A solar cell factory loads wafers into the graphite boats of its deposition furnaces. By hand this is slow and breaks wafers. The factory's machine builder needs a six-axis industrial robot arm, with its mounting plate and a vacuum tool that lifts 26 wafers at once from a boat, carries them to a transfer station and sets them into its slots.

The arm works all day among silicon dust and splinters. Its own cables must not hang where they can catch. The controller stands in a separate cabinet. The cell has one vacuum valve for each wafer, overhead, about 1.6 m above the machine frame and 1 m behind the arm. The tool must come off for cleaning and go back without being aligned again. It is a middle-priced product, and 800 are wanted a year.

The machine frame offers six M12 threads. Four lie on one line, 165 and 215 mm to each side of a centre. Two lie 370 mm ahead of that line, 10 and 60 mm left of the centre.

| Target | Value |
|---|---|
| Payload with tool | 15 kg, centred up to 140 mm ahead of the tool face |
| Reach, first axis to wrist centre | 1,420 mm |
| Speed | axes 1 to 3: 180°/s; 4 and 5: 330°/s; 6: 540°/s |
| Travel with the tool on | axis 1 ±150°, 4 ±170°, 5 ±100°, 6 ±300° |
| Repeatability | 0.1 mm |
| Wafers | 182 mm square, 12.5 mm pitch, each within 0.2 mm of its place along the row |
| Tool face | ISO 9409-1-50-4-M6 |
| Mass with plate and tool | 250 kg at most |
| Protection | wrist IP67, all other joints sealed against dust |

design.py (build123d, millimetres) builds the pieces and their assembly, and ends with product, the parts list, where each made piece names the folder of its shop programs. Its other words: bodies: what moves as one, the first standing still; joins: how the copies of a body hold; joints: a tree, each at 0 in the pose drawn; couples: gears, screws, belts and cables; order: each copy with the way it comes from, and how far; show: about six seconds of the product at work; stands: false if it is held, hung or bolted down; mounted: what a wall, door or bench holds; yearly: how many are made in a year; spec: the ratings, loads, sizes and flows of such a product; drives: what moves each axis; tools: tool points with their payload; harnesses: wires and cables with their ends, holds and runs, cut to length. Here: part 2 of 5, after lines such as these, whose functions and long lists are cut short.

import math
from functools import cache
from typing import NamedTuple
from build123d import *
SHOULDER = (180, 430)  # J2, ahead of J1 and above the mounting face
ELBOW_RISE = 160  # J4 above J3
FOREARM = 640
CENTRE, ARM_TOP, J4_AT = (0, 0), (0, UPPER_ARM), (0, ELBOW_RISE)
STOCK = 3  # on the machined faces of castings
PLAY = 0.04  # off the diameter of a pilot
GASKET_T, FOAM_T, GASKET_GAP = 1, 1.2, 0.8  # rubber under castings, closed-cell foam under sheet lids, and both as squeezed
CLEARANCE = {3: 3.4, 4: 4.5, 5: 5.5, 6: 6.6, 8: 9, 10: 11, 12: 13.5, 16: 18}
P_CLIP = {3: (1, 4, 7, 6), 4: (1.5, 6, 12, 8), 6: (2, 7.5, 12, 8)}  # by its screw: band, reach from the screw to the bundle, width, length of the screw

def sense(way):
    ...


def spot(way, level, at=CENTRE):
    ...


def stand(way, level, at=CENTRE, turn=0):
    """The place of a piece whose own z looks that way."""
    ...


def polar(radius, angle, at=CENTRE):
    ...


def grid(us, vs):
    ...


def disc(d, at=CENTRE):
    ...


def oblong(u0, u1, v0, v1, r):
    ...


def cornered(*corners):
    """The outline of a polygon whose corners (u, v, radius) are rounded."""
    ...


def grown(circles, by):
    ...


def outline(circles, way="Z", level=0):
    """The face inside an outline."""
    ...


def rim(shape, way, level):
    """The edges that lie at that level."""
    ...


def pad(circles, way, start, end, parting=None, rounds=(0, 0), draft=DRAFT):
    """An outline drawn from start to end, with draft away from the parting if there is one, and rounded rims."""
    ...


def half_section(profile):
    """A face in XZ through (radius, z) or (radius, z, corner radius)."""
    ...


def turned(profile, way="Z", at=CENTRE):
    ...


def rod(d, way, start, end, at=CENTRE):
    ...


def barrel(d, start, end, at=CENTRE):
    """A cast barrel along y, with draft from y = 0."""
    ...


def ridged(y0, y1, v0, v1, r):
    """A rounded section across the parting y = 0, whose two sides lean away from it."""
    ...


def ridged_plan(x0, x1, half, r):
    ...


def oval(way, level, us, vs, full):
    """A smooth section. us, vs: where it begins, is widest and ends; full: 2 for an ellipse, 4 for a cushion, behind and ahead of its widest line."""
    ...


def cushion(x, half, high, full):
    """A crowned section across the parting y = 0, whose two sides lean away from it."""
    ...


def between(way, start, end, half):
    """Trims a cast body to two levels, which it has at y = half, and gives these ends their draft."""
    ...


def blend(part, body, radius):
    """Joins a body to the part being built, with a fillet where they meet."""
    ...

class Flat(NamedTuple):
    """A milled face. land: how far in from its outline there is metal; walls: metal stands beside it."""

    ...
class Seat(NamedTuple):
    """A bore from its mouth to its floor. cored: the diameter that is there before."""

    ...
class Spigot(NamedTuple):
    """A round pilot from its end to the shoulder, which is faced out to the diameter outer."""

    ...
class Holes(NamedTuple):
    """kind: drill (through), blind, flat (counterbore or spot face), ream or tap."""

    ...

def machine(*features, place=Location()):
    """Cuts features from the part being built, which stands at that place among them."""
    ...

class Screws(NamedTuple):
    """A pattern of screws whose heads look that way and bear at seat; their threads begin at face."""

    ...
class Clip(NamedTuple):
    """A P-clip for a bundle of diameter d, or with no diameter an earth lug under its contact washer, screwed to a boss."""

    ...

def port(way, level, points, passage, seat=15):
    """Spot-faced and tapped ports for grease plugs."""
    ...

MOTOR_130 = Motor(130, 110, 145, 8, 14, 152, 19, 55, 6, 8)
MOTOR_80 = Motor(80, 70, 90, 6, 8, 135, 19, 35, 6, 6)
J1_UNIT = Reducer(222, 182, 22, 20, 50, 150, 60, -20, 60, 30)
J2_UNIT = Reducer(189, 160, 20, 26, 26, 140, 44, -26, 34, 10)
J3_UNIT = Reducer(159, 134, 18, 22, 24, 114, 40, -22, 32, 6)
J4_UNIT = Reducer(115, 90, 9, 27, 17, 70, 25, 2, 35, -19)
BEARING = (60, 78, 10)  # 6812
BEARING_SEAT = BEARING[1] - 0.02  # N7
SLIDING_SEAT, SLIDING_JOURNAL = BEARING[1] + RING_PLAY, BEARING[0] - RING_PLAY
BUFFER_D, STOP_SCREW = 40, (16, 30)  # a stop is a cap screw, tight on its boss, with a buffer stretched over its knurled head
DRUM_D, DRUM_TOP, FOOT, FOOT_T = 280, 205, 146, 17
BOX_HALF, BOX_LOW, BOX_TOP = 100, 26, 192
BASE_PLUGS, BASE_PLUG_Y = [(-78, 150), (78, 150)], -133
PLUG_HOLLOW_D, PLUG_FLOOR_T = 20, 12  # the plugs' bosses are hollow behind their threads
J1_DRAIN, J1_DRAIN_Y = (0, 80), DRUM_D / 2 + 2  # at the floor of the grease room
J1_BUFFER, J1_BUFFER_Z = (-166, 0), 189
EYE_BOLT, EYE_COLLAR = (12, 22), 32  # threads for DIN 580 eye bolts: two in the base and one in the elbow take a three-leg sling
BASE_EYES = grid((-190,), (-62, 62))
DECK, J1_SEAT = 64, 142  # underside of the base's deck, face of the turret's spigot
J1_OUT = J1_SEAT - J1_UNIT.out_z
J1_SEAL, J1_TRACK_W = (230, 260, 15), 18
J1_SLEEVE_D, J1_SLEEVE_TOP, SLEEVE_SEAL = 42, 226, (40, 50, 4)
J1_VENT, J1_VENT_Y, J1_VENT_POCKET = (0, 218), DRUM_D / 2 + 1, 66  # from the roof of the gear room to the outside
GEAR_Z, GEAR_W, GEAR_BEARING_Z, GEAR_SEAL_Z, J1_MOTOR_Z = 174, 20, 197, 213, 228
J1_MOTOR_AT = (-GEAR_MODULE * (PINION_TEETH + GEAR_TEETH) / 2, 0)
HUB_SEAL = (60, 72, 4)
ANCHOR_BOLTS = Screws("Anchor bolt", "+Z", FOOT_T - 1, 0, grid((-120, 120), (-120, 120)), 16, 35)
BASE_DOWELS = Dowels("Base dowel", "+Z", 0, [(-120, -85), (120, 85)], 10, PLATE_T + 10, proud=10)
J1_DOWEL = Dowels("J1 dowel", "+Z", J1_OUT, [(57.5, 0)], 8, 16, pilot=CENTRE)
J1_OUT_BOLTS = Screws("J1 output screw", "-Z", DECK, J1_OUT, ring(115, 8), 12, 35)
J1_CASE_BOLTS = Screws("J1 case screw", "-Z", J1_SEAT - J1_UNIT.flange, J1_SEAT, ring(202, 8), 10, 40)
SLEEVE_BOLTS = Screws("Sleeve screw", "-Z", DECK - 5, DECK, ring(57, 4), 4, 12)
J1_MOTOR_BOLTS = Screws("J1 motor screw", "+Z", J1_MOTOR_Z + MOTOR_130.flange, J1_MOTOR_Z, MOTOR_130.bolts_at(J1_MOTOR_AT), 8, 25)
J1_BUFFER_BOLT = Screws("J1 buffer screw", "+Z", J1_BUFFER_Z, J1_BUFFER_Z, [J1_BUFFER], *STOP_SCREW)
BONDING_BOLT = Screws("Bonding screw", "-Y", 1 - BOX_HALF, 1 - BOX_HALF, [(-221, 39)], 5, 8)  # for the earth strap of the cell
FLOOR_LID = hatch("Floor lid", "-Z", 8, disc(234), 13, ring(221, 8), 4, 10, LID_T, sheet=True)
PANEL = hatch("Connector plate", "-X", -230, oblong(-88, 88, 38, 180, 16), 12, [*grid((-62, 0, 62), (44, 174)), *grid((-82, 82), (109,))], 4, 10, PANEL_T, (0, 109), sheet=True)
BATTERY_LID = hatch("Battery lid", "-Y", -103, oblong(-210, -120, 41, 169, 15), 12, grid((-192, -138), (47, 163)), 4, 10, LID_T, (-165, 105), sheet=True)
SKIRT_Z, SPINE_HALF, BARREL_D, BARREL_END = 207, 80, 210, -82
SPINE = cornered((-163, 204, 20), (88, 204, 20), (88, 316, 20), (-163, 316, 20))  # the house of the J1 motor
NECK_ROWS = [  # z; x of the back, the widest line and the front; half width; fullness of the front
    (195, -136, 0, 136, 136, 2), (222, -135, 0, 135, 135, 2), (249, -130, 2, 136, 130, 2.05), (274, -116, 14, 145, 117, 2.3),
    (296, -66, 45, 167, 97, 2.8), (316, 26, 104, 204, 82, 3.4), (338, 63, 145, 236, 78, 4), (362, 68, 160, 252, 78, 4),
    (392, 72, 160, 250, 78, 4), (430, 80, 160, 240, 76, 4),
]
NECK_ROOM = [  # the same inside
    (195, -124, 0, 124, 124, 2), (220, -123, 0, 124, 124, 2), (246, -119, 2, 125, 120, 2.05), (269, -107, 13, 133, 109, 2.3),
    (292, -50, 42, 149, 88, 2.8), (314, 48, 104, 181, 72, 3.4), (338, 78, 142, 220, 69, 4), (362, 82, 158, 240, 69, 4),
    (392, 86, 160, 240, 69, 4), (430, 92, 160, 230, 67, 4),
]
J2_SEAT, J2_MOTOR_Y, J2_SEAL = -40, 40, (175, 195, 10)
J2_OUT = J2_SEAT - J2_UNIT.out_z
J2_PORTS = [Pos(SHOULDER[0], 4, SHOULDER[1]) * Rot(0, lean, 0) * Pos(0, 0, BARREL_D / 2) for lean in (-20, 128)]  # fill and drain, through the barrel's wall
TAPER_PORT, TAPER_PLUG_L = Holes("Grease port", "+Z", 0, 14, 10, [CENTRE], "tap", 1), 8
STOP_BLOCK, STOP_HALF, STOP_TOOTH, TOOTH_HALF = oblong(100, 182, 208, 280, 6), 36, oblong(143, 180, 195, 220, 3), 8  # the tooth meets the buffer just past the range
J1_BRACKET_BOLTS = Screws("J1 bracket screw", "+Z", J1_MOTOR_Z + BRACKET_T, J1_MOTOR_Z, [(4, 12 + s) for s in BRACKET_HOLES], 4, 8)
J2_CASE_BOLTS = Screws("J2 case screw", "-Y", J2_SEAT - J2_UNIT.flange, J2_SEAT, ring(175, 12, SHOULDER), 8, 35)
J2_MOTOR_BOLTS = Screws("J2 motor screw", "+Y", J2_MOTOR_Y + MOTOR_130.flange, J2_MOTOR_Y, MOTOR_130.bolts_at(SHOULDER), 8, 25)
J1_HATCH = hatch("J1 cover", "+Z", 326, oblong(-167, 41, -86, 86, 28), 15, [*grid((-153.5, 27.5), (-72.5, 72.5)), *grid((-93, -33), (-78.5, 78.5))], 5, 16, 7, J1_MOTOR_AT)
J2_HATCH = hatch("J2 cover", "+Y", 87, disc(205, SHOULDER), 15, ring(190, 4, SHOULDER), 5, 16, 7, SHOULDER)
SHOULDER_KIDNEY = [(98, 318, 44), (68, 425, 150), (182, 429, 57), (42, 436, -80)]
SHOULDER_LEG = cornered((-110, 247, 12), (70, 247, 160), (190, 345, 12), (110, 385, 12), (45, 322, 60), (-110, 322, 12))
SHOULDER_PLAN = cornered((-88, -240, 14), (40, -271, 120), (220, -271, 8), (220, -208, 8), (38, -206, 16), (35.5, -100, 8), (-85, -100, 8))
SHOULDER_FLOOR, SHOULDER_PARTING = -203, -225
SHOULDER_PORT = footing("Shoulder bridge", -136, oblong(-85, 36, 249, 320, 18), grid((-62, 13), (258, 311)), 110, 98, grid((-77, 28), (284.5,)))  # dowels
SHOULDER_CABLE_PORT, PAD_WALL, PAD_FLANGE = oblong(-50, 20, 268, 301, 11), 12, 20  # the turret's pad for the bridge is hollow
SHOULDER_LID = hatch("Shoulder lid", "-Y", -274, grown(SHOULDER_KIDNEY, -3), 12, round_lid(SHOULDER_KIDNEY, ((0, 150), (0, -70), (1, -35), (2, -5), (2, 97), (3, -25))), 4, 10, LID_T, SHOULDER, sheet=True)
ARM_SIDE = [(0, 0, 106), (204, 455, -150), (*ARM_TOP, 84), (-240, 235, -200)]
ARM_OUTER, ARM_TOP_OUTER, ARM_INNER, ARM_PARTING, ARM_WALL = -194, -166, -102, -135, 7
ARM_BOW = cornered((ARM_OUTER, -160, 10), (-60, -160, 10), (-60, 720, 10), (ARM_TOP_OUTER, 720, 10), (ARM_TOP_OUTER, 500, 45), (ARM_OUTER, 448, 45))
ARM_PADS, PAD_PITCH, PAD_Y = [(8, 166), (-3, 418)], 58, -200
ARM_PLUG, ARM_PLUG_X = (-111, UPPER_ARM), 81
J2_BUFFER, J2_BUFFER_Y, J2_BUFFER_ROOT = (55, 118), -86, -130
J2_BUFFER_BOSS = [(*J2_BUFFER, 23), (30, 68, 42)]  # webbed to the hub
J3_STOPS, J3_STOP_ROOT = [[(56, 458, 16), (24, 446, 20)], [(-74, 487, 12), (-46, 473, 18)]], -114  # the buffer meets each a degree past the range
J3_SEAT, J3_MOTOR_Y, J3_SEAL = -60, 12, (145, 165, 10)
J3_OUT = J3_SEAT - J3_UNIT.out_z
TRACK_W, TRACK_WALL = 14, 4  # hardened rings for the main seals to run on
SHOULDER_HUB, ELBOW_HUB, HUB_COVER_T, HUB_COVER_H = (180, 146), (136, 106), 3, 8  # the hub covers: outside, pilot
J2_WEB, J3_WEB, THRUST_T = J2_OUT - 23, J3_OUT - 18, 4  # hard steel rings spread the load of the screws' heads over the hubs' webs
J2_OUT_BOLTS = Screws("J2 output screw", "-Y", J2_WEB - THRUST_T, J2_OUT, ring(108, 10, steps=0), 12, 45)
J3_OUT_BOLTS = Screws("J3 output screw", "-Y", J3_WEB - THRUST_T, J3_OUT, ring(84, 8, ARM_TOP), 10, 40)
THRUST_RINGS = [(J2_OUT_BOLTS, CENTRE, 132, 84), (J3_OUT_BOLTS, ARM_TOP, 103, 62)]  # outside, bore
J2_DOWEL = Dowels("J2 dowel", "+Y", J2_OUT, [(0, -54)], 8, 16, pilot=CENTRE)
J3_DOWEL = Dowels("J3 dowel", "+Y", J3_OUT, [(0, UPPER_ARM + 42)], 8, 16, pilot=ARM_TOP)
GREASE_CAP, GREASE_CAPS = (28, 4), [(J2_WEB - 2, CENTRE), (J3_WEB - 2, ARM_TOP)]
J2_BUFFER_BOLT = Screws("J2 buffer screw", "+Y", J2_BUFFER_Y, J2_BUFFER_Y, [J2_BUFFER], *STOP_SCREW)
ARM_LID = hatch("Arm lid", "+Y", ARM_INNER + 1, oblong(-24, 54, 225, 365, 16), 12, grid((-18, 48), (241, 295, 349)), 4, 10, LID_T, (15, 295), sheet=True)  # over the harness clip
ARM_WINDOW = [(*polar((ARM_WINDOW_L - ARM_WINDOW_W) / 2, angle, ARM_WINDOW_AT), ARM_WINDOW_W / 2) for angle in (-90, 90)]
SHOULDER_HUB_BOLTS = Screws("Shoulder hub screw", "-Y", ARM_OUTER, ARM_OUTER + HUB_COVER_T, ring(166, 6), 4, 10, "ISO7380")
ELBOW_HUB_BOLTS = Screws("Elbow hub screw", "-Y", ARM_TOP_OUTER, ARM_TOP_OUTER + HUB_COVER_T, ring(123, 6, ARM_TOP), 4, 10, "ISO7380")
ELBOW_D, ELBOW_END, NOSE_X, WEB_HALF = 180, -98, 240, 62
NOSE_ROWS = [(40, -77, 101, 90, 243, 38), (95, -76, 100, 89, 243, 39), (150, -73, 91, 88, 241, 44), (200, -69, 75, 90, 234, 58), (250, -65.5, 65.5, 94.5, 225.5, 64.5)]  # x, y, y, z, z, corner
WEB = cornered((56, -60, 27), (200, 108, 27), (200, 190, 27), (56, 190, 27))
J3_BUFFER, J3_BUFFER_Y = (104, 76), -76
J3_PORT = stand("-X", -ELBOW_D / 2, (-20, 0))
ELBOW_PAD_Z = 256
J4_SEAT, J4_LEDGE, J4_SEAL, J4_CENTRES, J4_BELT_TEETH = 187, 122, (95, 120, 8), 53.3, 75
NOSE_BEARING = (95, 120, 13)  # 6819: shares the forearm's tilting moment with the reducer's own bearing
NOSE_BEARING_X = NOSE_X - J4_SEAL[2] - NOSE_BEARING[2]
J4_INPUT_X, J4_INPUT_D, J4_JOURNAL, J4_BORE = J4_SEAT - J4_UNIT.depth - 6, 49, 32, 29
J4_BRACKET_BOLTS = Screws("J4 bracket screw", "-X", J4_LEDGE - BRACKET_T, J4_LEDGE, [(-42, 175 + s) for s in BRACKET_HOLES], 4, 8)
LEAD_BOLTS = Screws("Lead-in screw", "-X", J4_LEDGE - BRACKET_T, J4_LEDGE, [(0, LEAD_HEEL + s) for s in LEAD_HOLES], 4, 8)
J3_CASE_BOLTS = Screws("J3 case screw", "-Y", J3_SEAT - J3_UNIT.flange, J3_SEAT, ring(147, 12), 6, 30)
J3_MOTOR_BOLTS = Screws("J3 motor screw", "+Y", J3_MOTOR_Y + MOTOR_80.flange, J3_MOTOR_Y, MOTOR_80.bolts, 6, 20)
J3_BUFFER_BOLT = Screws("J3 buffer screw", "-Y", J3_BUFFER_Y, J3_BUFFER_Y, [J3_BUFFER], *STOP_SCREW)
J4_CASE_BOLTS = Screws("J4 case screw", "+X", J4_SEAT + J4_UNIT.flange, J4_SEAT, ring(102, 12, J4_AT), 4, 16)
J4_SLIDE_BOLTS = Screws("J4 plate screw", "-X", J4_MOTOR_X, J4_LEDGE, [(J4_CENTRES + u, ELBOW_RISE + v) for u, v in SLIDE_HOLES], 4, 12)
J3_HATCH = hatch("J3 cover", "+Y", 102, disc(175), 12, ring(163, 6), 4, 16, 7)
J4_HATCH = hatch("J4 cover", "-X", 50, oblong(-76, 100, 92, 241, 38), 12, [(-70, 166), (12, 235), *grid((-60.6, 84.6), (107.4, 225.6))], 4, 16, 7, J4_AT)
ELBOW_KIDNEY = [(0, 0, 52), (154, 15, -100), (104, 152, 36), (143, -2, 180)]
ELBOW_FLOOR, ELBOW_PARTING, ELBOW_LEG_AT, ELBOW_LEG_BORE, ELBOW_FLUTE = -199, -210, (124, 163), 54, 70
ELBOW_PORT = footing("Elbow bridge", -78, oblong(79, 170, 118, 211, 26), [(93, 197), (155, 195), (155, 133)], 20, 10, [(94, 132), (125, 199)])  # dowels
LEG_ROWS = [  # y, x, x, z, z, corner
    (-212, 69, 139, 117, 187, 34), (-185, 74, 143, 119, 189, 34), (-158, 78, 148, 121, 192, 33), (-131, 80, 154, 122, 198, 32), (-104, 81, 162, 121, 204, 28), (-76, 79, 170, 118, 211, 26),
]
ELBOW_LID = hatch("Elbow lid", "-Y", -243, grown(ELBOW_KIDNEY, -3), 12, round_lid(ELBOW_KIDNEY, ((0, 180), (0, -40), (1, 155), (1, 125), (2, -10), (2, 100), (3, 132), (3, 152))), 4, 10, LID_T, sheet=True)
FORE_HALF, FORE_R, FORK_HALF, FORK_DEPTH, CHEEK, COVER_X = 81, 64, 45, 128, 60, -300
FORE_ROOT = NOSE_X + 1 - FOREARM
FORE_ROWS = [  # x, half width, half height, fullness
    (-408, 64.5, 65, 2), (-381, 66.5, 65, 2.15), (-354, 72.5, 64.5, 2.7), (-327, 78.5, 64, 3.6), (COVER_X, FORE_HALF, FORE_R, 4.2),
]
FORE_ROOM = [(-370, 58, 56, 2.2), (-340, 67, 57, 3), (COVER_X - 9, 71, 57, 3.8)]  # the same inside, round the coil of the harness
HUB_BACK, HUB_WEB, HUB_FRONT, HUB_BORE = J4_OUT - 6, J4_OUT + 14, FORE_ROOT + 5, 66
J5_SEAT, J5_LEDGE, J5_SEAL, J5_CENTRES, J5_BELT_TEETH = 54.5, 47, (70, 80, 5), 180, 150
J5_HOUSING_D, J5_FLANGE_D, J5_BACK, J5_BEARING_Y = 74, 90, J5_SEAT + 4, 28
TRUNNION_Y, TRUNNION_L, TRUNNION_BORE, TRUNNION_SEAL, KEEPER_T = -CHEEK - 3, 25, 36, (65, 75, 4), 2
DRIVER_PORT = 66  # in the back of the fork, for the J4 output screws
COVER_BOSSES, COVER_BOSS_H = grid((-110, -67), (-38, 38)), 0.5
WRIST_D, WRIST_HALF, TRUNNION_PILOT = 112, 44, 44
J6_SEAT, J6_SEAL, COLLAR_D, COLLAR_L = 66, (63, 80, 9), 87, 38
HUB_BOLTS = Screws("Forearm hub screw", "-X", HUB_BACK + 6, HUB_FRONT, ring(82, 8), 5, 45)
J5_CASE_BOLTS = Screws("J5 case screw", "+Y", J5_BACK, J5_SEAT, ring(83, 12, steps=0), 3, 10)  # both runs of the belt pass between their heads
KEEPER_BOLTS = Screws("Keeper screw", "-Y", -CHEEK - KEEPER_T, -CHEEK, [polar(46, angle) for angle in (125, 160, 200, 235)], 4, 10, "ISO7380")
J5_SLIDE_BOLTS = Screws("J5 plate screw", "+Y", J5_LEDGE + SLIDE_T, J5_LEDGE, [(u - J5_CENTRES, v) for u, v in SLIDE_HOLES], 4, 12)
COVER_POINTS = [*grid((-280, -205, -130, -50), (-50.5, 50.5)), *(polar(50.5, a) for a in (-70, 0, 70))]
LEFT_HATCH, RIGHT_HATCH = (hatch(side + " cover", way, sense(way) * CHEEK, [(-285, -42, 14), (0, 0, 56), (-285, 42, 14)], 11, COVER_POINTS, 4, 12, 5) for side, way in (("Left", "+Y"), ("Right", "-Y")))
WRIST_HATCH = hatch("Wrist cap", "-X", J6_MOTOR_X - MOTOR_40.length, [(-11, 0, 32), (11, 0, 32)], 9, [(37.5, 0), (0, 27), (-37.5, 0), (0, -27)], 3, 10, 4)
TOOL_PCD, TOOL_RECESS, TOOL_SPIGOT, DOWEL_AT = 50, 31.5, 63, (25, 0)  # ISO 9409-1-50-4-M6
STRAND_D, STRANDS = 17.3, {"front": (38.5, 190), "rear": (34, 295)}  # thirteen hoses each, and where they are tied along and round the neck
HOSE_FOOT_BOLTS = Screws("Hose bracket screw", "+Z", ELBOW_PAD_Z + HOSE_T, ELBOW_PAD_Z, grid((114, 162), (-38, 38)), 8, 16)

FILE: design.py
HOSE_PLATE_Y, HOSE_PLATE_T, HOSE_BUNDLE_D = FORE_HALF + COVER_BOSS_H, 10, 25
HOSE_PLATE_BOLTS = Screws("Hose plate screw", "+Y", HOSE_PLATE_Y + HOSE_PLATE_T, HOSE_PLATE_Y, COVER_BOSSES, 4, 16)
HOSE_CLIP_SIZE, HOSE_CLIP_PITCH = (50, 30, 36), 33  # DIN 3015-1 group 3
HOSE_CLIP_AT, HOSE_CLIP_TURN = (-212, 24), 140
HOSE_CLIP = stand("+Y", HOSE_PLATE_BOLTS.seat, HOSE_CLIP_AT, HOSE_CLIP_TURN)
HOSE_CLIP_BOLTS = Screws("Hose clip screw", "+Y", HOSE_PLATE_BOLTS.seat + 25, HOSE_PLATE_BOLTS.seat, [polar(side * HOSE_CLIP_PITCH / 2, -HOSE_CLIP_TURN, HOSE_CLIP_AT) for side in (-1, 1)], 6, 35)
CLIP_SPACER = (4.3, 10, 16)  # bore, outside, length
LOOP_CLIP = Clip("-Y", -HOSE_PLATE_Y - CLIP_SPACER[2], COVER_BOSSES[2], 116, HOSE_BUNDLE_D, 4)  # under the end of the sleeve
LOOP_CLIP_BOLT = LOOP_CLIP.screw._replace(name="Loop clip screw", face=-HOSE_PLATE_Y, length=25)
RING_X, RING_T, RING_WALL, RING_EAR, RING_SLIT = 99, 6, 2.7, 11, 8  # the clamp ring on the collar holds the hoses between J5 and J6, and clears the fork
RING_PLACE, RING_LUG, RING_LEAN = stand("+X", RING_X), (-84, 6), 38
RING_BOLT = Screws("Hose ring screw", "+Y", RING_EAR, -RING_SLIT / 2, [(RING_X + RING_T / 2, -52)], 3, 20)
STRAND_CLIPS = {half: Clip("+X", RING_X + RING_T + k * P_CLIP[4][0], RING_LUG, RING_LEAN + 180 * (1 - k), STRAND_D, 4) for k, half in enumerate(STRANDS)}
STRAND_CLIP_BOLT = STRAND_CLIPS["rear"].screw._replace(name="Strand clip screw", face=RING_X + RING_T)
FAN_Z = 85  # each half of the fittings is swivelled toward this place along the comb

# ---------------------------------------------------------------- harness clips and earth points
BASE_EARTH = Clip("-Z", 54, (-84, 38), 0, 0)
SHOULDER_EARTH = Clip("-Y", -220, (140, 350), -142, 0)
ARM_EARTH = Clip("+Y", -166, (24, 328), 180, 0)
ELBOW_EARTH = Clip("-Y", -214, (38, 78), 57, 0)
BASE_CLIP = Clip("-Z", 54, (-92, -15), 90, 19)
ARM_CLIP = Clip("+Y", -166, (24, 270), 0, 15)
FORE_CLIP = Clip("-Y", 33, (-272, -11), -90, 10)
CHEEK_CLIP = Clip("-Y", -CHEEK, (-88, 18), -90, 5)
WRIST_CLIP = Clip("-X", WRIST_HATCH.level, (-31, 10.5), 200, 5, 3)
WRIST_CLIP_BOLT = WRIST_CLIP.screw._replace(name="Wrist clip screw")

# ---------------------------------------------------------------- mastering
# A reamed hole lies on each side of every joint. The axis stands at zero when a gauge with two sliding pins enters both.
ZERO_BORE, ZERO_PITCH, J2_ZERO_LEAN, J3_ZERO_LEAN = Holes("Zero hole", "+Z", 0, 5, 4, [CENTRE], "blind"), 32, 35, 17
J1_ZERO, J2_ZERO, J3_ZERO, J4_ZERO, J5_ZERO, J6_ZERO = 181, -96, -108, 215, -52, 78  # the first hole's place along the axis
ZERO_PLATE_AT, ZERO_PLATE_Y, ZERO_PLATE_SIZE, ZERO_PLATE_T = (FORE_ROOT + 9, 0), -62, (14, 32), 1.5
ZERO_PLATE_PLACE, ZERO_OFFSET = stand("-Y", ZERO_PLATE_Y, ZERO_PLATE_AT), J4_ZERO + ZERO_PITCH - FOREARM - ZERO_PLATE_AT[0]
ZERO_PLATE_BOLTS = Screws("Zero plate screw", "-Y", ZERO_PLATE_Y - ZERO_PLATE_T, ZERO_PLATE_Y, grid(ZERO_PLATE_AT[:1], (-10, 10)), 3, 8)


class ZeroHole(NamedTuple):
    mouth: Location

    def solids(self):
        return [self.mouth * solid for solid in ZERO_BORE.solids(point_angle=118)]


def zero_hole(way, level, at, about=Location()):
    return ZeroHole(about * stand(way, level, at))


class ZeroSeat(NamedTuple):
    """The seat of a zero plate on the rim of a hub of the upper arm."""

    hub: tuple
    radius: float
    lean: float
    hole_y: float

    @property
    def y(self):
        return self.hole_y + ZERO_OFFSET

    @property
    def about(self):
        return Pos(spot("Y", 0, self.hub)) * Rot(0, self.lean, 0)

    @property
    def carry(self):
        """Brings the forearm's plate and screws here."""
        return self.about * stand("+X", self.radius, (self.y, 0), 180) * ZERO_PLATE_PLACE.inverse()

    def outline(self, inner, outer, half, r):
        return [(*polar(v, 90 - self.lean, polar(self.radius + u, -self.lean, self.hub)), r) for u, v, _ in oblong(inner, outer, -half, half, r)]


ARM_ZERO_SEATS = [ZeroSeat(CENTRE, 106, J2_ZERO_LEAN, J2_ZERO), ZeroSeat(ARM_TOP, 84, J3_ZERO_LEAN, J3_ZERO)]
ZERO_HOLES = {
    "Base": [zero_hole("-Y", -DRUM_D / 2, (0, J1_ZERO))],
    "Turret": [zero_hole("-Y", -DRUM_D / 2, (0, J1_ZERO + ZERO_PITCH)), zero_hole("+X", 104, (J2_ZERO + ZERO_PITCH, 0), Pos(spot("Y", 0, SHOULDER)) * Rot(0, J2_ZERO_LEAN, 0))],
    "Upper arm": [zero_hole("+X", seat.radius, (seat.hole_y, 0), seat.about) for seat in ARM_ZERO_SEATS],
    "Elbow housing": [zero_hole("+X", 88.5, (J3_ZERO + ZERO_PITCH, 0), Rot(0, J3_ZERO_LEAN, 0)), zero_hole("-Y", -68.5, (J4_ZERO, ELBOW_RISE))],
    "Forearm": [zero_hole("-Y", ZERO_PLATE_Y, (J4_ZERO + ZERO_PITCH - FOREARM, 0)), zero_hole("+Z", 60.5, (0, J5_ZERO))],
    "Wrist body": [zero_hole("+Z", WRIST_D / 2, (0, J5_ZERO + ZERO_PITCH))],
    "Wrist collar": [zero_hole("+Z", COLLAR_D / 2, (J6_ZERO, 0))],
    "Tool flange": [zero_hole("+Z", TOOL_SPIGOT / 2, (J6_ZERO + ZERO_PITCH, 0))],
}


# ---------------------------------------------------------------- base
@cache
def base_outside():
    with BuildPart() as base:
        add(rod(DRUM_D, "Z", 10, DRUM_TOP + 15))
        add(between("Z", 0, DRUM_TOP + STOCK, DRUM_D / 2), mode=Mode.INTERSECT)
        blend(base, pad(oblong(PANEL.level - 5, -60, BOX_LOW, BOX_TOP, 12), "Y", -BOX_HALF, BOX_HALF, 0, (8, 8)), 10)
        add(pad(ridged_plan(-FOOT - 2, FOOT + 2, FOOT, 26), "Z", -10, 30) & between("Z", -2.5, FOOT_T, FOOT))
        add(pad(grown(BATTERY_LID.edge, 1), "Y", BATTERY_LID.level - STOCK, -90, 0))
        for at in BASE_PLUGS:
            blend(base, pad(disc(32, at), "Y", BASE_PLUG_Y - 2, -90, 0), 3)
        blend(base, pad(disc(26, J1_DRAIN), "Y", 120, J1_DRAIN_Y + 2, 0), 2)
        add(pad(oblong(-42, 42, 52, 164, 5), "Y", -DRUM_D / 2 - 1.5, -120, 0))  # pad for the rating plate
    return base.part


@cache
def base_cores():
    with BuildPart() as box:
        add(pad(oblong(PANEL.level + 13, -90, BOX_LOW + 10, BOX_TOP - 10, 8), "Y", 10 - BOX_HALF, BOX_HALF - 8, rounds=(5, 5)))
        add(rod(DRUM_D - 2, "Z", DECK - 2, DRUM_TOP), mode=Mode.SUBTRACT)
        add(turned([(0, 144), (12, 144), (28, 180), (28, 190), (0, 190)], "Z", J1_BUFFER), mode=Mode.SUBTRACT)
        add([turned([(0, 158), (10, 158), (15, 180), (15, 190), (0, 190)], "Z", at) for at in BASE_EYES], mode=Mode.SUBTRACT)
    with BuildPart() as core:
        revolve(half_section([(0, -40), (104, -40), (104, 22, 4), (131, 22, 8), (131, DECK - 2, 6), (18, DECK - 2), (18, J1_OUT + 2), (72, J1_OUT + 2), (72, J1_OUT + 6), (83, J1_OUT + 6), (87, 76, 4), (131, 76, 8),
                              (131, 172, 6), (120, 182, 3), (120, 192), (127, 192), (127, 245), (0, 245)]), Axis.Z)
        add(box.part)
        add([pad(disc(PLUG_HOLLOW_D, at), "Y", BASE_PLUG_Y + PLUG_FLOOR_T, -80, rounds=(4, 0)) for at in BASE_PLUGS])
        add(pad(PANEL.window, "X", PANEL.level - 35, PANEL.level + 20))
        add(pad(BATTERY_LID.window, "Y", BATTERY_LID.level - 30, -80))
        add([BASE_CLIP.boss(DECK), BASE_EARTH.boss(DECK)], mode=Mode.SUBTRACT)
    return [core.part]


SLEEVE_PILOT = Seat("Sleeve bore", "-Z", DECK, J1_OUT + 3, J1_SLEEVE_D, 36)
BASE_CUTS = [
    Flat("Drum rim", "+Z", DRUM_TOP, disc(DRUM_D + 2), 16),
    Flat("Foot", "-Z", 0, oblong(-FOOT - 4, FOOT + 4, -FOOT - 2, FOOT + 2, 20), 80),
    Flat("Relief between the feet", "-Z", 3, oblong(-65, 65, -FOOT - 14, FOOT + 14, 11), walls=True, rise=3),
    Seat("Floor lid recess", "-Z", 0, FLOOR_LID.level, 236, 208, lead=0),
    Seat("Sleeve flange seat", "-Z", DECK - 3, DECK, 72, 36, lead=0),
    *SLEEVE_PILOT.sealed(),
    FLOOR_LID.screws.tapped(), SLEEVE_BOLTS.tapped(), J1_OUT_BOLTS.sunk(3), J1_OUT_BOLTS.clear(21), *BASE_DOWELS.hole_and_slot(), *BASE_CLIP.cuts(), *BASE_EARTH.cuts(),
    Holes("Anchor bolt", "-Z", 0, FOOT_T + 3, CLEARANCE[16], ANCHOR_BOLTS.points),
    Flat("Battery face", "-Y", BATTERY_LID.level, grown(BATTERY_LID.edge, 2), 16, True, 4), BATTERY_LID.screws.tapped(),
    *port("-Y", BASE_PLUG_Y, BASE_PLUGS, 34, 20),
    Seat("J1 seal seat", "+Z", DRUM_TOP, DRUM_TOP - J1_SEAL[2], J1_SEAL[1], 238),
    Seat("Deck", "+Z", J1_OUT + 7, J1_OUT + 4, 172, 144, lead=0),
    Seat("J1 output pilot", "+Z", J1_OUT + 4, J1_OUT, J1_UNIT.out_d, 36), J1_DOWEL.holes(),
    ANCHOR_BOLTS.sunk(4), J1_BUFFER_BOLT.sunk(12, BUFFER_D + 1), J1_BUFFER_BOLT.tapped(),
    Holes("Eye bolt seat", "+Z", BOX_TOP + 1, 3, EYE_COLLAR, BASE_EYES, "flat"), Holes("Eye bolt", "+Z", BOX_TOP - 2, EYE_BOLT[1], EYE_BOLT[0], BASE_EYES, "tap"),
    *port("+Y", J1_DRAIN_Y, [J1_DRAIN], 22), BONDING_BOLT.sunk(2), BONDING_BOLT.tapped(),
    Flat("Connector face", "-X", PANEL.level, oblong(-BOX_HALF, BOX_HALF, BOX_LOW, BOX_TOP, 6), 28), PANEL.screws.tapped(),
]


def make_base():
    with BuildPart() as base:
        add(base_outside())
        add(base_cores(), mode=Mode.SUBTRACT)
        machine(*BASE_CUTS, *ZERO_HOLES["Base"])
    return base.part

# ---------------------------------------------------------------- turret
def neck_sections(rows):
    return [oval("Z", z, (back, widest, front), (-half, 0, half), (full, full)) for z, back, widest, front, half, full in rows]


@cache
def turret_outside():
    r = DRUM_D / 2
    with BuildPart() as turret:
        loft(neck_sections(NECK_ROWS))
        add([pad(SPINE, "Y", -SPINE_HALF, SPINE_HALF, 0, (16, 16)), barrel(BARREL_D, BARREL_END - STOCK, J2_HATCH.level + STOCK, SHOULDER)])
        add(between("Z", SKIRT_Z - 1, 600, r), mode=Mode.INTERSECT)
        revolve(half_section([(0, J1_SEAT - 5), (80, J1_SEAT - 5), (113.5, J1_SEAT - 2), (114, SKIRT_Z - 5), (r, SKIRT_Z - 3), (r, 219, 2), (r - 8, 222), (0, 222)]), Axis.Z)
        add(pad(ridged_plan(-169, 43, 87, 28), "Z", 290, 340) & between("Z", 310, J1_HATCH.level + STOCK, 87))
        add(pad(grown(SHOULDER_PORT.edge, 2), "Y", SHOULDER_PORT.level - STOCK, -60, 0))
        add([pad(STOP_BLOCK, "Y", -STOP_HALF, STOP_HALF, 0, (4, 4)), pad(STOP_TOOTH, "Y", -TOOTH_HALF, TOOTH_HALF, 0)])  # J1 stop
        add(pad(disc(21, J1_VENT), "Y", 120, J1_VENT_Y + 2, 0))
        add(pad(cornered((105, 250, 4), (168.5, 290, 4), (168.5, 345, 4), (105, 345, 4)), "Y", -79, 4, 0))  # J2 forward stop
        add(pad([(58, 462, 10), (90, 446, 17)], "Y", -79, 4, 0))  # J2 backward stop
    return turret.part


@cache
def turret_cores():
    with BuildPart() as room:
        loft(neck_sections(NECK_ROOM))
        add(pad(oblong(-200, 172, -114, 200, 0), "Z", 216, SHOULDER[1] - 5), mode=Mode.INTERSECT)
        add(pad(J1_HATCH.window, "Z", 220, J1_HATCH.level + 35))
        add(pad(oblong(90, 170, 224, 268, 6), "Y", 12 - STOP_HALF, STOP_HALF - 12, rounds=(4, 4)))
        add([pad(oblong(-165, 40, -76, 76, 20), "Z", 200, J1_MOTOR_Z + 2), rod(20, "Y", J1_VENT_POCKET, J1_VENT_Y, J1_VENT)], mode=Mode.SUBTRACT)
        add(rod(BARREL_D - 6, "Y", -90, J2_MOTOR_Y + 5, SHOULDER), mode=Mode.SUBTRACT)
        add(turned([(0, 100), (88, 100), (88, 162), (86, 164), (86, GEAR_BEARING_Z + 3, 4), (50, GEAR_BEARING_Z + 3), (46, GEAR_BEARING_Z - 2), (33, GEAR_BEARING_Z - 2), (33, 214), (23, 214), (23, 240), (0, 240)]))
        add(pad(grown(SHOULDER_PORT.edge, -PAD_WALL), "Y", SHOULDER_PORT.level + PAD_FLANGE, -60, rounds=(4, 0)))
        add(pad(SHOULDER_CABLE_PORT, "Y", SHOULDER_PORT.level - 30, SHOULDER_PORT.level + PAD_FLANGE))
        add(rod(16, "Z", GEAR_BEARING_Z, J1_VENT[1] + 4, (J1_VENT[0], J1_VENT_POCKET)))
        add(turned([(0, 160), (23, 160, 3), (23, 224), (52, 224), (52, 240), (0, 240)], "Z", J1_MOTOR_AT))
        add(turned([(0, -120), (92, -120), (92, J2_SEAT - 3), (77, J2_SEAT - 3), (77, -13), (93, -10, 5), (93, 20, 5), (52, 20), (52, J2_MOTOR_Y + 2), (95, J2_MOTOR_Y + 2, 5), (95, 68, 4), (87.5, 72), (87.5, 125), (0, 125)], "Y", SHOULDER))
    return [room.part]


J1_PILOT = Seat("J1 case pilot", "-Z", J1_SEAT, J1_SEAT + J1_UNIT.depth + 1, J1_UNIT.body, 172)
J1_MOTOR_PILOT = Seat("J1 motor pilot", "+Z", J1_MOTOR_Z, J1_MOTOR_Z - 6, MOTOR_130.pilot, 46, J1_MOTOR_AT)
J2_PILOT = Seat("J2 case pilot", "-Y", J2_SEAT, J2_SEAT + J2_UNIT.depth + 3, J2_UNIT.body, 154, SHOULDER)
J2_MOTOR_PILOT = Seat("J2 motor pilot", "+Y", J2_MOTOR_Y, 19, MOTOR_130.pilot, 104, SHOULDER)
TURRET_CUTS = [
    Flat("J1 flange face", "-Z", J1_SEAT, disc(240), 34),
    Spigot("Seat of the seal track", "-Z", J1_SEAT, SKIRT_Z, J1_SEAL[0] - 2 * (TRACK_WALL + PLAY), DRUM_D + 3),
    Flat("Underside of the motor house", "-Z", SKIRT_Z, cornered((-185, -115, 11), (-85, -115, 11), (-125, -45, 30), (-125, 45, 30), (-85, 115, 11), (-185, 115, 11)), walls=True, rise=5),
    *J1_PILOT.sealed(),
    Seat("Bearing boss", "-Z", GEAR_BEARING_Z - 3, GEAR_BEARING_Z, 100, 66, lead=0),
    Seat("Gear bearing seat", "-Z", GEAR_BEARING_Z, GEAR_BEARING_Z + BEARING[2], SLIDING_SEAT, 66),
    Seat("Gear seal seat", "-Z", GEAR_BEARING_Z + BEARING[2], GEAR_SEAL_Z + HUB_SEAL[2], HUB_SEAL[1], 46),
    Seat("Hub clearance", "-Z", GEAR_SEAL_Z + HUB_SEAL[2], GEAR_SEAL_Z + 6, 63, 46, lead=0),
    J1_CASE_BOLTS.tapped(),
    Flat("J1 cover face", "+Z", J1_HATCH.level, grown(J1_HATCH.edge, 3), 19, True, 6),
    Flat("J1 motor face", "+Z", J1_MOTOR_Z, grown(J1_HATCH.window, -1.5), walls=True, rise=3),
    *J1_MOTOR_PILOT.sealed(), J1_HATCH.screws.tapped(), J1_MOTOR_BOLTS.tapped(), J1_BRACKET_BOLTS.tapped(),
    Flat("Barrel end", "-Y", BARREL_END, disc(BARREL_D + 12, SHOULDER), 20, rise=4),
    Seat("J2 seal seat", "-Y", BARREL_END, BARREL_END + J2_SEAL[2], J2_SEAL[1], 184, SHOULDER),
    Seat("J2 flange seat", "-Y", BARREL_END + J2_SEAL[2], J2_SEAT, J2_UNIT.od + 1.5, 154, SHOULDER, 0),
    *J2_PILOT.sealed(), J2_CASE_BOLTS.tapped(),
    Flat("Bridge face", "-Y", SHOULDER_PORT.level, grown(SHOULDER_PORT.edge, 3), rise=4), SHOULDER_PORT.screws.tapped(), SHOULDER_PORT.dowels.holes(),
    Flat("J2 cover face", "+Y", J2_HATCH.level, disc(BARREL_D + 6, SHOULDER), 22, rise=4),
    Seat("J2 motor face", "+Y", J2_MOTOR_Y + 3, J2_MOTOR_Y, 172, 104, SHOULDER, 0),
    *J2_MOTOR_PILOT.sealed(), J2_HATCH.screws.tapped(), J2_MOTOR_BOLTS.tapped(), *port("+Y", J1_VENT_Y, [J1_VENT], J1_VENT_Y - J1_VENT_POCKET - 5),
]


def make_turret():
    with BuildPart() as turret:
        add(turret_outside())
        add(turret_cores(), mode=Mode.SUBTRACT)
        machine(*TURRET_CUTS, *ZERO_HOLES["Turret"])
        for place in J2_PORTS:
            machine(TAPER_PORT, place=place.inverse())
    return turret.part


# ---------------------------------------------------------------- cable bridges
BRIDGE_WALL, SNOUT_BORE = 6, 44
SNOUT_D, SNOUT_L = 54, HUB_COVER_H + 2.5  # the seat of the hardened ring on which a hub's seal runs
SHOULDER_SNOUT, ELBOW_SNOUT = ARM_OUTER + HUB_COVER_H, ARM_TOP_OUTER + HUB_COVER_H


def snout(at, parting, end):
    """The boss that reaches into the arm's hub."""
    shoulder = end - HUB_COVER_H - 3
    return turned([(0, parting), (50, parting), (49, shoulder, 3), (33, shoulder), (30, shoulder + 2), (29.5, end + 2), (0, end + 2)], "Y", at)


def snout_cuts(at, end):
    return [Flat("Snout end", "+Y", end, disc(68, at), 12, rise=3), Spigot("Seat of the seal track", "+Y", end, end - SNOUT_L, SNOUT_D - 2 * PLAY, 82, at)]


def duct(kidney, lid, floor, at, end):
    """The room under a bridge's lid, with its prints through the lid's opening and the snout."""
    with BuildPart() as room:
        add(pad(grown(kidney, -BRIDGE_WALL - 1), "Y", lid.level + 14, floor - BRIDGE_WALL, rounds=(4, 4)))
        add(pad(lid.window, "Y", lid.level - 30, lid.level + 20))
        add(turned([(0, floor - 12), (SNOUT_BORE / 2 + 12, floor - 12), (SNOUT_BORE / 2, floor, 8), (SNOUT_BORE / 2, end + 25), (0, end + 25)], "Y", at))
    return room.part


@cache
def shoulder_bridge_outside():
    with BuildPart() as bridge:
        add(pad(SHOULDER_LEG, "Y", -290, SHOULDER_PORT.level + 2, SHOULDER_PARTING))
        add(pad(SHOULDER_PLAN, "Z", 200, 500), mode=Mode.INTERSECT)
        add(pad(SHOULDER_KIDNEY, "Y", SHOULDER_LID.level - 2, SHOULDER_FLOOR, SHOULDER_PARTING, (5, 6)))
        add(snout(SHOULDER, SHOULDER_PARTING, SHOULDER_SNOUT))
    return bridge.part


@cache
def shoulder_bridge_cores():
    with BuildPart() as room:
        add(pad(grown(SHOULDER_LEG, -BRIDGE_WALL - 1), "Y", -290, SHOULDER_PORT.level - 10))
        add(pad(grown(SHOULDER_PLAN, -BRIDGE_WALL), "Z", 200, 500), mode=Mode.INTERSECT)
        for x, z in SHOULDER_PORT.screws.points:  # columns for the long screws
            add(rod(18, "Y", -290, -100, (x, z)), mode=Mode.SUBTRACT)
        add(rod(12, "Y", -290, SHOULDER_LID.level + 14, SHOULDER_LID.screws.points[0]), mode=Mode.SUBTRACT)  # keeps this screw's hole blind
        add(pad(grown(SHOULDER_PORT.edge, -16), "Y", SHOULDER_PORT.level - 12, SHOULDER_PORT.level + 25))
        add(duct(SHOULDER_KIDNEY, SHOULDER_LID, SHOULDER_FLOOR, SHOULDER, SHOULDER_SNOUT))
        add(SHOULDER_EARTH.boss(SHOULDER_FLOOR), mode=Mode.SUBTRACT)
    return [room.part]


SHOULDER_BRIDGE_CUTS = [
    Flat("Lid face", "-Y", SHOULDER_LID.level, grown(SHOULDER_KIDNEY, 1), 17, rise=3), SHOULDER_LID.screws.tapped(), *SHOULDER_EARTH.cuts(),
    SHOULDER_PORT.screws.sunk(36), SHOULDER_PORT.screws.clear(40),
    Flat("Flange", "+Y", SHOULDER_PORT.level, oblong(-88, 39, 246, 323, 2), 20, rise=4),
    Holes("Shoulder bridge screw", "+Y", SHOULDER_PORT.level, 60, CLEARANCE[6], SHOULDER_PORT.screws.points), *SHOULDER_PORT.dowels.hole_and_slot(),
    *snout_cuts(SHOULDER, SHOULDER_SNOUT),
]


def make_shoulder_bridge():
    with BuildPart() as bridge:
        add(shoulder_bridge_outside())
        add(shoulder_bridge_cores(), mode=Mode.SUBTRACT)
        machine(*SHOULDER_BRIDGE_CUTS)
    return bridge.part


@cache
def elbow_bridge_outside():
    with BuildPart() as bridge:
        add(pad(ELBOW_KIDNEY, "Y", ELBOW_LID.level - 2, ELBOW_FLOOR, ELBOW_PARTING, (5, 6)))
        add(snout(CENTRE, ELBOW_PARTING, ELBOW_SNOUT))
        loft([outline(oblong(*sizes), "Y", y) for y, *sizes in LEG_ROWS])
    return bridge.part


@cache
def elbow_bridge_cores():
    with BuildPart() as room:
        add(duct(ELBOW_KIDNEY, ELBOW_LID, ELBOW_FLOOR, CENTRE, ELBOW_SNOUT))
        add(ELBOW_EARTH.boss(ELBOW_FLOOR), mode=Mode.SUBTRACT)
        loft([outline(disc(ELBOW_LEG_BORE, at), "Y", y) for at, y in ((ELBOW_KIDNEY[2][:2], ELBOW_PARTING - 2), (ELBOW_LEG_AT, ELBOW_PORT.level - 6))])
        add(rod(ELBOW_LEG_BORE, "Y", ELBOW_PORT.level - 6, ELBOW_PORT.level + 25, ELBOW_LEG_AT))
    return [room.part]


ELBOW_BRIDGE_CUTS = [
    Flat("Flange", "+Y", ELBOW_PORT.level, grown(ELBOW_PORT.edge, 1), 26, rise=4), *snout_cuts(CENTRE, ELBOW_SNOUT),
    Holes("Elbow bridge screw", "+Y", ELBOW_PORT.level, 12, CLEARANCE[6], ELBOW_PORT.screws.points), *ELBOW_PORT.dowels.hole_and_slot(),
    Flat("Lid face", "-Y", ELBOW_LID.level, grown(ELBOW_KIDNEY, 1), 17, rise=3), ELBOW_LID.screws.tapped(), *ELBOW_EARTH.cuts(), ELBOW_PORT.screws.sunk(ELBOW_FLUTE, 18),
]


def make_elbow_bridge():
    with BuildPart() as bridge:
        add(elbow_bridge_outside())
        add(elbow_bridge_cores(), mode=Mode.SUBTRACT)
        machine(*ELBOW_BRIDGE_CUTS)
    return bridge.part


# ---------------------------------------------------------------- upper arm
@cache
def upper_arm_outside():
    with BuildPart() as arm:
        add(pad(ARM_SIDE, "Y", ARM_OUTER - 15, ARM_INNER, ARM_PARTING))
        add(pad(ARM_BOW, "X", -200, 200), mode=Mode.INTERSECT)
        fillet([e for e in arm.edges() if e.bounding_box().max.Y < ARM_TOP_OUTER + 1 and e.bounding_box().size.Z > 0.1], 11)
        fillet(rim(arm.part, "Y", ARM_INNER), 9)
        add(turned([(0, -125), (103.5, -125), (102.5, J2_OUT + 2), (90.5, J2_OUT + 2), (90, J2_OUT + 16), (0, J2_OUT + 16)], "Y"))
        add(turned([(0, -125), (82.6, -125), (82, J3_OUT + 2), (75.5, J3_OUT + 2), (75, J3_OUT + 16), (0, J3_OUT + 16)], "Y", ARM_TOP))
        for x, z in ARM_PADS:
            add(pad([(x - PAD_PITCH / 2, z, 11), (x + PAD_PITCH / 2, z, 11)], "Y", PAD_Y - 2, ARM_OUTER + 5, ARM_PARTING, draft=5))
        add(pad(J2_BUFFER_BOSS, "Y", ARM_PARTING, J2_BUFFER_Y + 1.5, ARM_PARTING))
        add(pad(grown(ARM_LID.edge, 1), "Y", ARM_INNER - ARM_WALL, ARM_LID.level + 2, ARM_PARTING))
        add([pad(lug, "Y", J3_STOP_ROOT, J3_BUFFER_Y - 2, ARM_PARTING) for lug in J3_STOPS])
        add([pad(seat.outline(-8, 2, 18, 2), "Y", ARM_PARTING - 4, seat.y + 7, ARM_PARTING) for seat in ARM_ZERO_SEATS])
    return arm.part


@cache
def upper_arm_cores():
    with BuildPart() as room:
        add(pad(grown(ARM_SIDE, -ARM_WALL - 1), "Y", ARM_OUTER, ARM_INNER - ARM_WALL, rounds=(0, 4)))
        add(pad(grown(ARM_BOW, -ARM_WALL), "X", -200, 200), mode=Mode.INTERSECT)
        add([rod(132, "Y", J2_WEB - 2, J2_OUT), rod(130, "Y", J3_WEB - 2, J3_OUT, ARM_TOP)], mode=Mode.SUBTRACT)
        add([rod(20, "X", 56, 90, ARM_PLUG), rod(30, "Y", J2_BUFFER_ROOT, ARM_INNER, J2_BUFFER)], mode=Mode.SUBTRACT)
        for at, (d, pilot), face, out, unit in ((CENTRE, SHOULDER_HUB, ARM_OUTER, J2_OUT, J2_UNIT), (ARM_TOP, ELBOW_HUB, ARM_TOP_OUTER, J3_OUT, J3_UNIT)):
            add(rod(d + 4, "Y", face - 20, face + 17, at), mode=Mode.SUBTRACT)
            add(turned([(0, face - 30), (pilot / 2 - 2.5, face - 30), (pilot / 2 - 2.5, face + 22), (12, face + 22), (12, out + 2), (unit.out_d / 2 - 2.5, out + 2), (unit.out_d / 2 - 2.5, out + 40), (0, out + 40)], "Y", at))
        add([pad(grown(ARM_LID.edge, 12), "Y", ARM_LID.level - 13, ARM_INNER), ARM_CLIP.boss(ARM_OUTER), ARM_EARTH.boss(ARM_OUTER)], mode=Mode.SUBTRACT)
        add(pad(ARM_WINDOW, "Y", ARM_LID.level - 20, ARM_LID.level + 30))
    return [room.part]


SHOULDER_HUB_PILOT = Seat("Shoulder hub pilot", "-Y", ARM_OUTER + HUB_COVER_T, ARM_OUTER + 18, SHOULDER_HUB[1], SHOULDER_HUB[1] - 5)
ELBOW_HUB_PILOT = Seat("Elbow hub pilot", "-Y", ARM_TOP_OUTER + HUB_COVER_T, ARM_TOP_OUTER + 18, ELBOW_HUB[1], ELBOW_HUB[1] - 5, ARM_TOP)
UPPER_ARM_CUTS = [
    *(cut for at, out, unit, seal, hub in ((CENTRE, J2_OUT, J2_UNIT, J2_SEAL, 216), (ARM_TOP, J3_OUT, J3_UNIT, J3_SEAL, 186)) for cut in (
        Flat("Spigot end", "+Y", out + TRACK_W, disc(seal[0] + 8, at), 25, rise=3),
        Spigot("Seat of the seal track", "+Y", out + TRACK_W, out, seal[0] - 2 * (TRACK_WALL + PLAY), hub, at),
        Seat("Output pilot", "+Y", out + TRACK_W, out, unit.out_d, 24, at))),
    Holes("Buffer boss", "+Y", J2_BUFFER_Y + 3, 3, BUFFER_D + 1, [J2_BUFFER], "flat"), J2_BUFFER_BOLT.tapped(), J2_DOWEL.holes(), J3_DOWEL.holes(),
    *(Seat("Grease cap seat", "-Y", face, face + GREASE_CAP[1], GREASE_CAP[0], 24, at) for face, at in GREASE_CAPS),
    Seat("Shoulder hub recess", "-Y", ARM_OUTER - 1, ARM_OUTER + HUB_COVER_T, SHOULDER_HUB[0] + 3, SHOULDER_HUB[1] - 5, lead=0), *SHOULDER_HUB_PILOT.sealed(),
    Seat("Elbow hub recess", "-Y", ARM_TOP_OUTER - 1, ARM_TOP_OUTER + HUB_COVER_T, ELBOW_HUB[0] + 3, ELBOW_HUB[1] - 5, ARM_TOP, 0), *ELBOW_HUB_PILOT.sealed(),
    *(Flat("Pad", "-Y", PAD_Y, oblong(x - 42, x + 42, z - 13, z + 13, 11), rise=3) for x, z in ARM_PADS),
    Holes("Pad", "-Y", PAD_Y, 8, 6, [(x + side * PAD_PITCH / 2, z) for x, z in ARM_PADS for side in (-1, 1)], "tap"),
    *(Spigot("Seat of the thrust ring", "-Y", bolts.seat + THRUST_T - 2, bolts.seat + THRUST_T, bore - 0.6, od + 2, at) for bolts, at, od, bore in THRUST_RINGS),
    J2_OUT_BOLTS.clear(), J3_OUT_BOLTS.clear(), SHOULDER_HUB_BOLTS.tapped(), ELBOW_HUB_BOLTS.tapped(),
    Flat("Lid face", "+Y", ARM_LID.level, grown(ARM_LID.edge, 2), rise=3), ARM_LID.screws.tapped(), *ARM_CLIP.cuts(), *ARM_EARTH.cuts(),
    *(Flat("Zero plate seat", "+Y", seat.y - 8, seat.outline(0, 18, 28, 8.5), walls=True, rise=16) for seat in ARM_ZERO_SEATS),
    *port("+X", ARM_PLUG_X, [ARM_PLUG], 72),
]


def make_upper_arm():
    with BuildPart() as arm:
        add(upper_arm_outside())
        add(upper_arm_cores(), mode=Mode.SUBTRACT)
        machine(*UPPER_ARM_CUTS, *ZERO_HOLES["Upper arm"])
        for seat in ARM_ZERO_SEATS:
            machine(ZERO_PLATE_BOLTS.tapped(), place=seat.carry.inverse())
    return arm.part


# ---------------------------------------------------------------- elbow housing
def nose_sections(wall=0):
    return [outline(ridged(y0 + wall, y1 - wall, z0 + wall, z1 - wall, r - wall), "X", x) for x, y0, y1, z0, z1, r in NOSE_ROWS]


@cache
def elbow_housing_outside():
    with BuildPart() as elbow:
        loft(nose_sections())
        blend(elbow, pad(WEB, "Y", -WEB_HALF, WEB_HALF, 0, (24, 24)), 8)
        add(between("X", J4_HATCH.level - 2, NOSE_X + 2, 105), mode=Mode.INTERSECT)
        blend(elbow, barrel(ELBOW_D, ELBOW_END - STOCK, J3_HATCH.level + STOCK), 5)
        add(pad(oblong(100, 184, 190, ELBOW_PAD_Z + STOCK, 6), "Y", -50, 50, 0, (4, 4)))
        add(pad(grown(ELBOW_PORT.edge, 2), "Y", ELBOW_PORT.level - STOCK, -40, 0))
        add(pad(disc(BUFFER_D + 8, J3_BUFFER), "Y", J3_BUFFER_Y - 2, -40, 0, draft=7))
    return elbow.part


@cache
def elbow_housing_cores():
    with BuildPart() as room:
        loft(nose_sections(7))
        add(pad(oblong(J4_HATCH.level + 15, J4_SEAT - 16, 0, 232, 5), "Y", -60, 120), mode=Mode.INTERSECT)
        add(pad(grown(WEB, -7), "Y", 7 - WEB_HALF, WEB_HALF - 7, rounds=(17, 17)) & pad(oblong(-100, J4_SEAT - 16, -100, 100, 5), "Z", -80, 130))
        for low, high in ((ELBOW_RISE + 32, 260), (85, ELBOW_RISE - 32)):  # ledges for the J4 motor plate
            add(pad(oblong(-90 if low > ELBOW_RISE else 10, 120, low, high, 5), "X", J4_LEDGE - 2, J4_LEDGE + 14), mode=Mode.SUBTRACT)
        add(rod(ELBOW_D - 8, "Y", -100, J3_MOTOR_Y + 5), mode=Mode.SUBTRACT)
        add(rod(32, "Y", -80, -31, J3_BUFFER), mode=Mode.SUBTRACT)
        add(pad(J4_HATCH.window, "X", J4_HATCH.level - 25, J4_HATCH.level + 20))
        add(turned([(0, J4_INPUT_X), (42, J4_INPUT_X), (42, J4_SEAT + 2), (55.5, J4_SEAT + 2), (55.5, NOSE_X + 35), (0, NOSE_X + 35)], "X", J4_AT))
        add(turned([(0, -135), (77.5, -135), (77.5, J3_SEAT - 2), (64.5, J3_SEAT - 2), (64.5, -37), (78, -34, 5), (78, -8, 5), (32.5, -8), (32.5, J3_MOTOR_Y + 2), (82, J3_MOTOR_Y + 2, 5), (81, 82, 4), (75.5, 86), (75.5, 140), (0, 140)], "Y"))
    return [room.part]


J3_PILOT = Seat("J3 case pilot", "-Y", J3_SEAT, J3_SEAT + J3_UNIT.depth + 3, J3_UNIT.body, 129)
J3_MOTOR_PILOT = Seat("J3 motor pilot", "+Y", J3_MOTOR_Y, J3_MOTOR_Y - 5, MOTOR_80.pilot, 65)
J4_PILOT = Seat("J4 case pilot", "+X", J4_SEAT, J4_SEAT - 18, J4_UNIT.body, 84, J4_AT)

ELBOW_HOUSING_CUTS = [
    Flat("J3 cover face", "+Y", J3_HATCH.level, disc(ELBOW_D), 16, rise=4),
    Seat("J3 motor face", "+Y", J3_MOTOR_Y + 3, J3_MOTOR_Y, 120, 65, lead=0),
    *J3_MOTOR_PILOT.sealed(), J3_HATCH.screws.tapped(), J3_MOTOR_BOLTS.tapped(),
    Flat("Barrel end", "-Y", ELBOW_END, disc(ELBOW_D), 14, rise=4),
    Seat("J3 seal seat", "-Y", ELBOW_END, ELBOW_END + J3_SEAL[2], J3_SEAL[1], 155),
    Seat("J3 flange seat", "-Y", ELBOW_END + J3_SEAL[2], J3_SEAT, J3_UNIT.od + 1.5, 129, lead=0),
    *J3_PILOT.sealed(), J3_CASE_BOLTS.tapped(),
    Flat("Bridge face", "-Y", ELBOW_PORT.level, grown(ELBOW_PORT.edge, 3), rise=4),
    Seat("Cable port", "-Y", ELBOW_PORT.level, -58, 54, 0, ELBOW_LEG_AT, 1), ELBOW_PORT.screws.tapped(), ELBOW_PORT.dowels.holes(),
    Holes("Buffer boss", "-Y", J3_BUFFER_Y - 3, 3, BUFFER_D + 1, [J3_BUFFER], "flat"), J3_BUFFER_BOLT.tapped(),
    Flat("Nose", "+X", NOSE_X, disc(138, J4_AT), 15),
    Seat("J4 bearing and seal seat", "+X", NOSE_X, NOSE_BEARING_X, NOSE_BEARING[1] - 0.02, 111, J4_AT),
    Seat("J4 flange seat", "+X", NOSE_BEARING_X, J4_SEAT, J4_UNIT.od + 1.5, 84, J4_AT, 0),
    *J4_PILOT.sealed(), J4_CASE_BOLTS.tapped(),
    Flat("J4 cover face", "-X", J4_HATCH.level, grown(J4_HATCH.edge, 4), 17, rise=5),
    Flat("Ledges", "-X", J4_LEDGE, oblong(-58, 87, 106, 227, 24), walls=True, rise=3),
    J4_HATCH.screws.tapped(), J4_SLIDE_BOLTS.tapped(), J4_BRACKET_BOLTS.tapped(), LEAD_BOLTS.tapped(),
    Flat("Top pad", "+Z", ELBOW_PAD_Z, oblong(99, 185, -51, 51, 2), rise=4), HOSE_FOOT_BOLTS.tapped(),
    Holes("Eye bolt", "+Z", ELBOW_PAD_Z, EYE_BOLT[1], EYE_BOLT[0], [(J4_LEDGE + 7, 0)], "tap"),
]


def make_elbow_housing():
    with BuildPart() as elbow:
        add(elbow_housing_outside())
        add(elbow_housing_cores(), mode=Mode.SUBTRACT)
        machine(*ELBOW_HOUSING_CUTS, *ZERO_HOLES["Elbow housing"])
        machine(TAPER_PORT, place=J3_PORT.inverse())
    return elbow.part


# ---------------------------------------------------------------- forearm
FORK = oblong(-FORK_DEPTH, 110, -FORK_HALF, FORK_HALF, 30)


@cache
def forearm_skin():
    sections = [cushion(*row) for row in FORE_ROWS]
    with BuildPart() as skin:
        loft(sections)
        extrude(sections[-1], -COVER_X, dir=(1, 0, 0))
        revolve((Pos(-COVER_X, 0, 0) * sections[-1]).split(Plane.XY), Axis.Y, 180)
    return skin.part


@cache
def forearm_outside():
    with BuildPart() as forearm:
        add(forearm_skin())
        add(between("X", FORE_ROOT - 2, 100, FORE_HALF), mode=Mode.INTERSECT)
        for side in (-1, 1):
            add(pad(oblong(COVER_X + 1, 100, -90, 90, 5), "Y", side * (CHEEK + 2), side * 100, side * 100), mode=Mode.SUBTRACT)
    return forearm.part


@cache
def forearm_cores():
    with BuildPart() as room:
        add(pad([(side * y, side * 40, r) for side in (1, -1) for y, r in ((40, 10), (22, 16), (-22, 16), (-40, 10))], "X", -325, -FORK_DEPTH - 7, rounds=(0, 6)))
        for z in (-62, 32):  # ledges for the J5 motor plate
            add(pad(oblong(-226, -120, z, z + 30, 4), "Y", J5_LEDGE - 14, CHEEK), mode=Mode.SUBTRACT)
        add(FORE_CLIP.boss(CHEEK), mode=Mode.SUBTRACT)
        add(turned([(0, FORE_ROOT - 35), (HUB_BORE / 2, FORE_ROOT - 35), (HUB_BORE / 2, -376), (52, -368), (0, -368)], "X"))
        loft([cushion(*row) for row in FORE_ROOM])
        add(pad(oblong(-288, -140, -44, 44, 12), "Y", -90, -40))
        add(pad(oblong(-216, -144, -31.9, 31.9, 5), "Y", 20, CHEEK))
        add(pad(oblong(-215, -145, -42, 42, 6), "Y", J5_LEDGE + 2, 90))
        add(pad(grown(FORK, -2.5), "Z", -85, 85))
        add(rod(66, "Y", -90, 90))
        add(rod(DRIVER_PORT, "X", -FORK_DEPTH - 10, -FORK_DEPTH + 20))
    return [room.part]


J5_PILOT = Seat("J5 case pilot", "+Y", J5_SEAT, FORK_HALF - 3, J5_HOUSING_D, 66)
FOREARM_CUTS = [
    Flat("Left cheek", "+Y", CHEEK, oblong(COVER_X - 1, 75, -75, 75, 11), walls=True, rise=22),
    Flat("Motor plate pocket", "+Y", J5_LEDGE, oblong(-218, -142, -44.5, 44.5, 6.5), 16, True, CHEEK - J5_LEDGE),
    Seat("J5 flange seat", "+Y", CHEEK, J5_SEAT, J5_FLANGE_D + 1, 66, lead=0), *J5_PILOT.sealed(),
    LEFT_HATCH.screws.tapped(), J5_SLIDE_BOLTS.tapped(), J5_CASE_BOLTS.tapped(),
    Flat("Right cheek", "-Y", -CHEEK, oblong(COVER_X - 1, 75, -75, 75, 11), walls=True, rise=22),
    Seat("J5 bearing seat", "-Y", -CHEEK, BEARING[2] - CHEEK, BEARING_SEAT, 66),
    Seat("Trunnion seal seat", "-Y", BEARING[2] - CHEEK, 3 - FORK_HALF, TRUNNION_SEAL[1], 66, lead=0.3), KEEPER_BOLTS.tapped(),
    Flat("Zero plate seat", "-Y", ZERO_PLATE_Y, oblong(FORE_ROOT - 8, ZERO_PLATE_AT[0] + 8, -30, 30, 6), walls=True, rise=6), ZERO_PLATE_BOLTS.tapped(),
    RIGHT_HATCH.screws.tapped(), *FORE_CLIP.cuts(), CHEEK_CLIP.screw.tapped(),
    *(Flat("Fork", way, -sense(way) * 0.5, FORK, 4, True, FORE_R + 1) for way in ("+Z", "-Z")),
    Flat("Root", "-X", FORE_ROOT, disc(136), 34, rise=5),
    Seat("Hub pilot", "-X", FORE_ROOT, HUB_FRONT, NOSE_BEARING[0] + PLAY, HUB_BORE), HUB_BOLTS.tapped(),
]


def make_forearm():
    with BuildPart() as forearm:
        add(forearm_outside())
        add(forearm_cores(), mode=Mode.SUBTRACT)
        machine(*FOREARM_CUTS, *ZERO_HOLES["Forearm"])
    return forearm.part


COVER_H = FORE_HALF - CHEEK - GASKET_GAP


@cache
def forearm_cover_cores():
    with BuildPart() as hollow:
        add(pad([(-276, -32, 13), (0, 0, 45), (-276, 32, 13)], "Z", -3, COVER_H - 5.5, -3, (0, 12)))
        add([pad([(x, y, 7), (x, 1.4 * y, 7)], "Z", 2, COVER_H, COVER_H, draft=4) for x, y in COVER_BOSSES], mode=Mode.SUBTRACT)
        add([pad(disc(18, at), "Z", 2, COVER_H, COVER_H) for at in COVER_POINTS], mode=Mode.SUBTRACT)  # walls round the screws' pockets
        add(pad(oblong(-270, 20, -30, 30, 12), "Z", -20, -3, -3))
    return [hollow.part]


@cache
def forearm_cover_outside():
    with BuildPart() as cover:
        add(RIGHT_HATCH.place().inverse() * forearm_skin())
        add(pad(oblong(COVER_X + 0.3, 100, -90, 90, 5), "Z", -2, 30, -2), mode=Mode.INTERSECT)
        add([pad(disc(13, at), "Z", COVER_H - 7, COVER_H + COVER_BOSS_H, 0, draft=10) for at in COVER_BOSSES])
    return cover.part
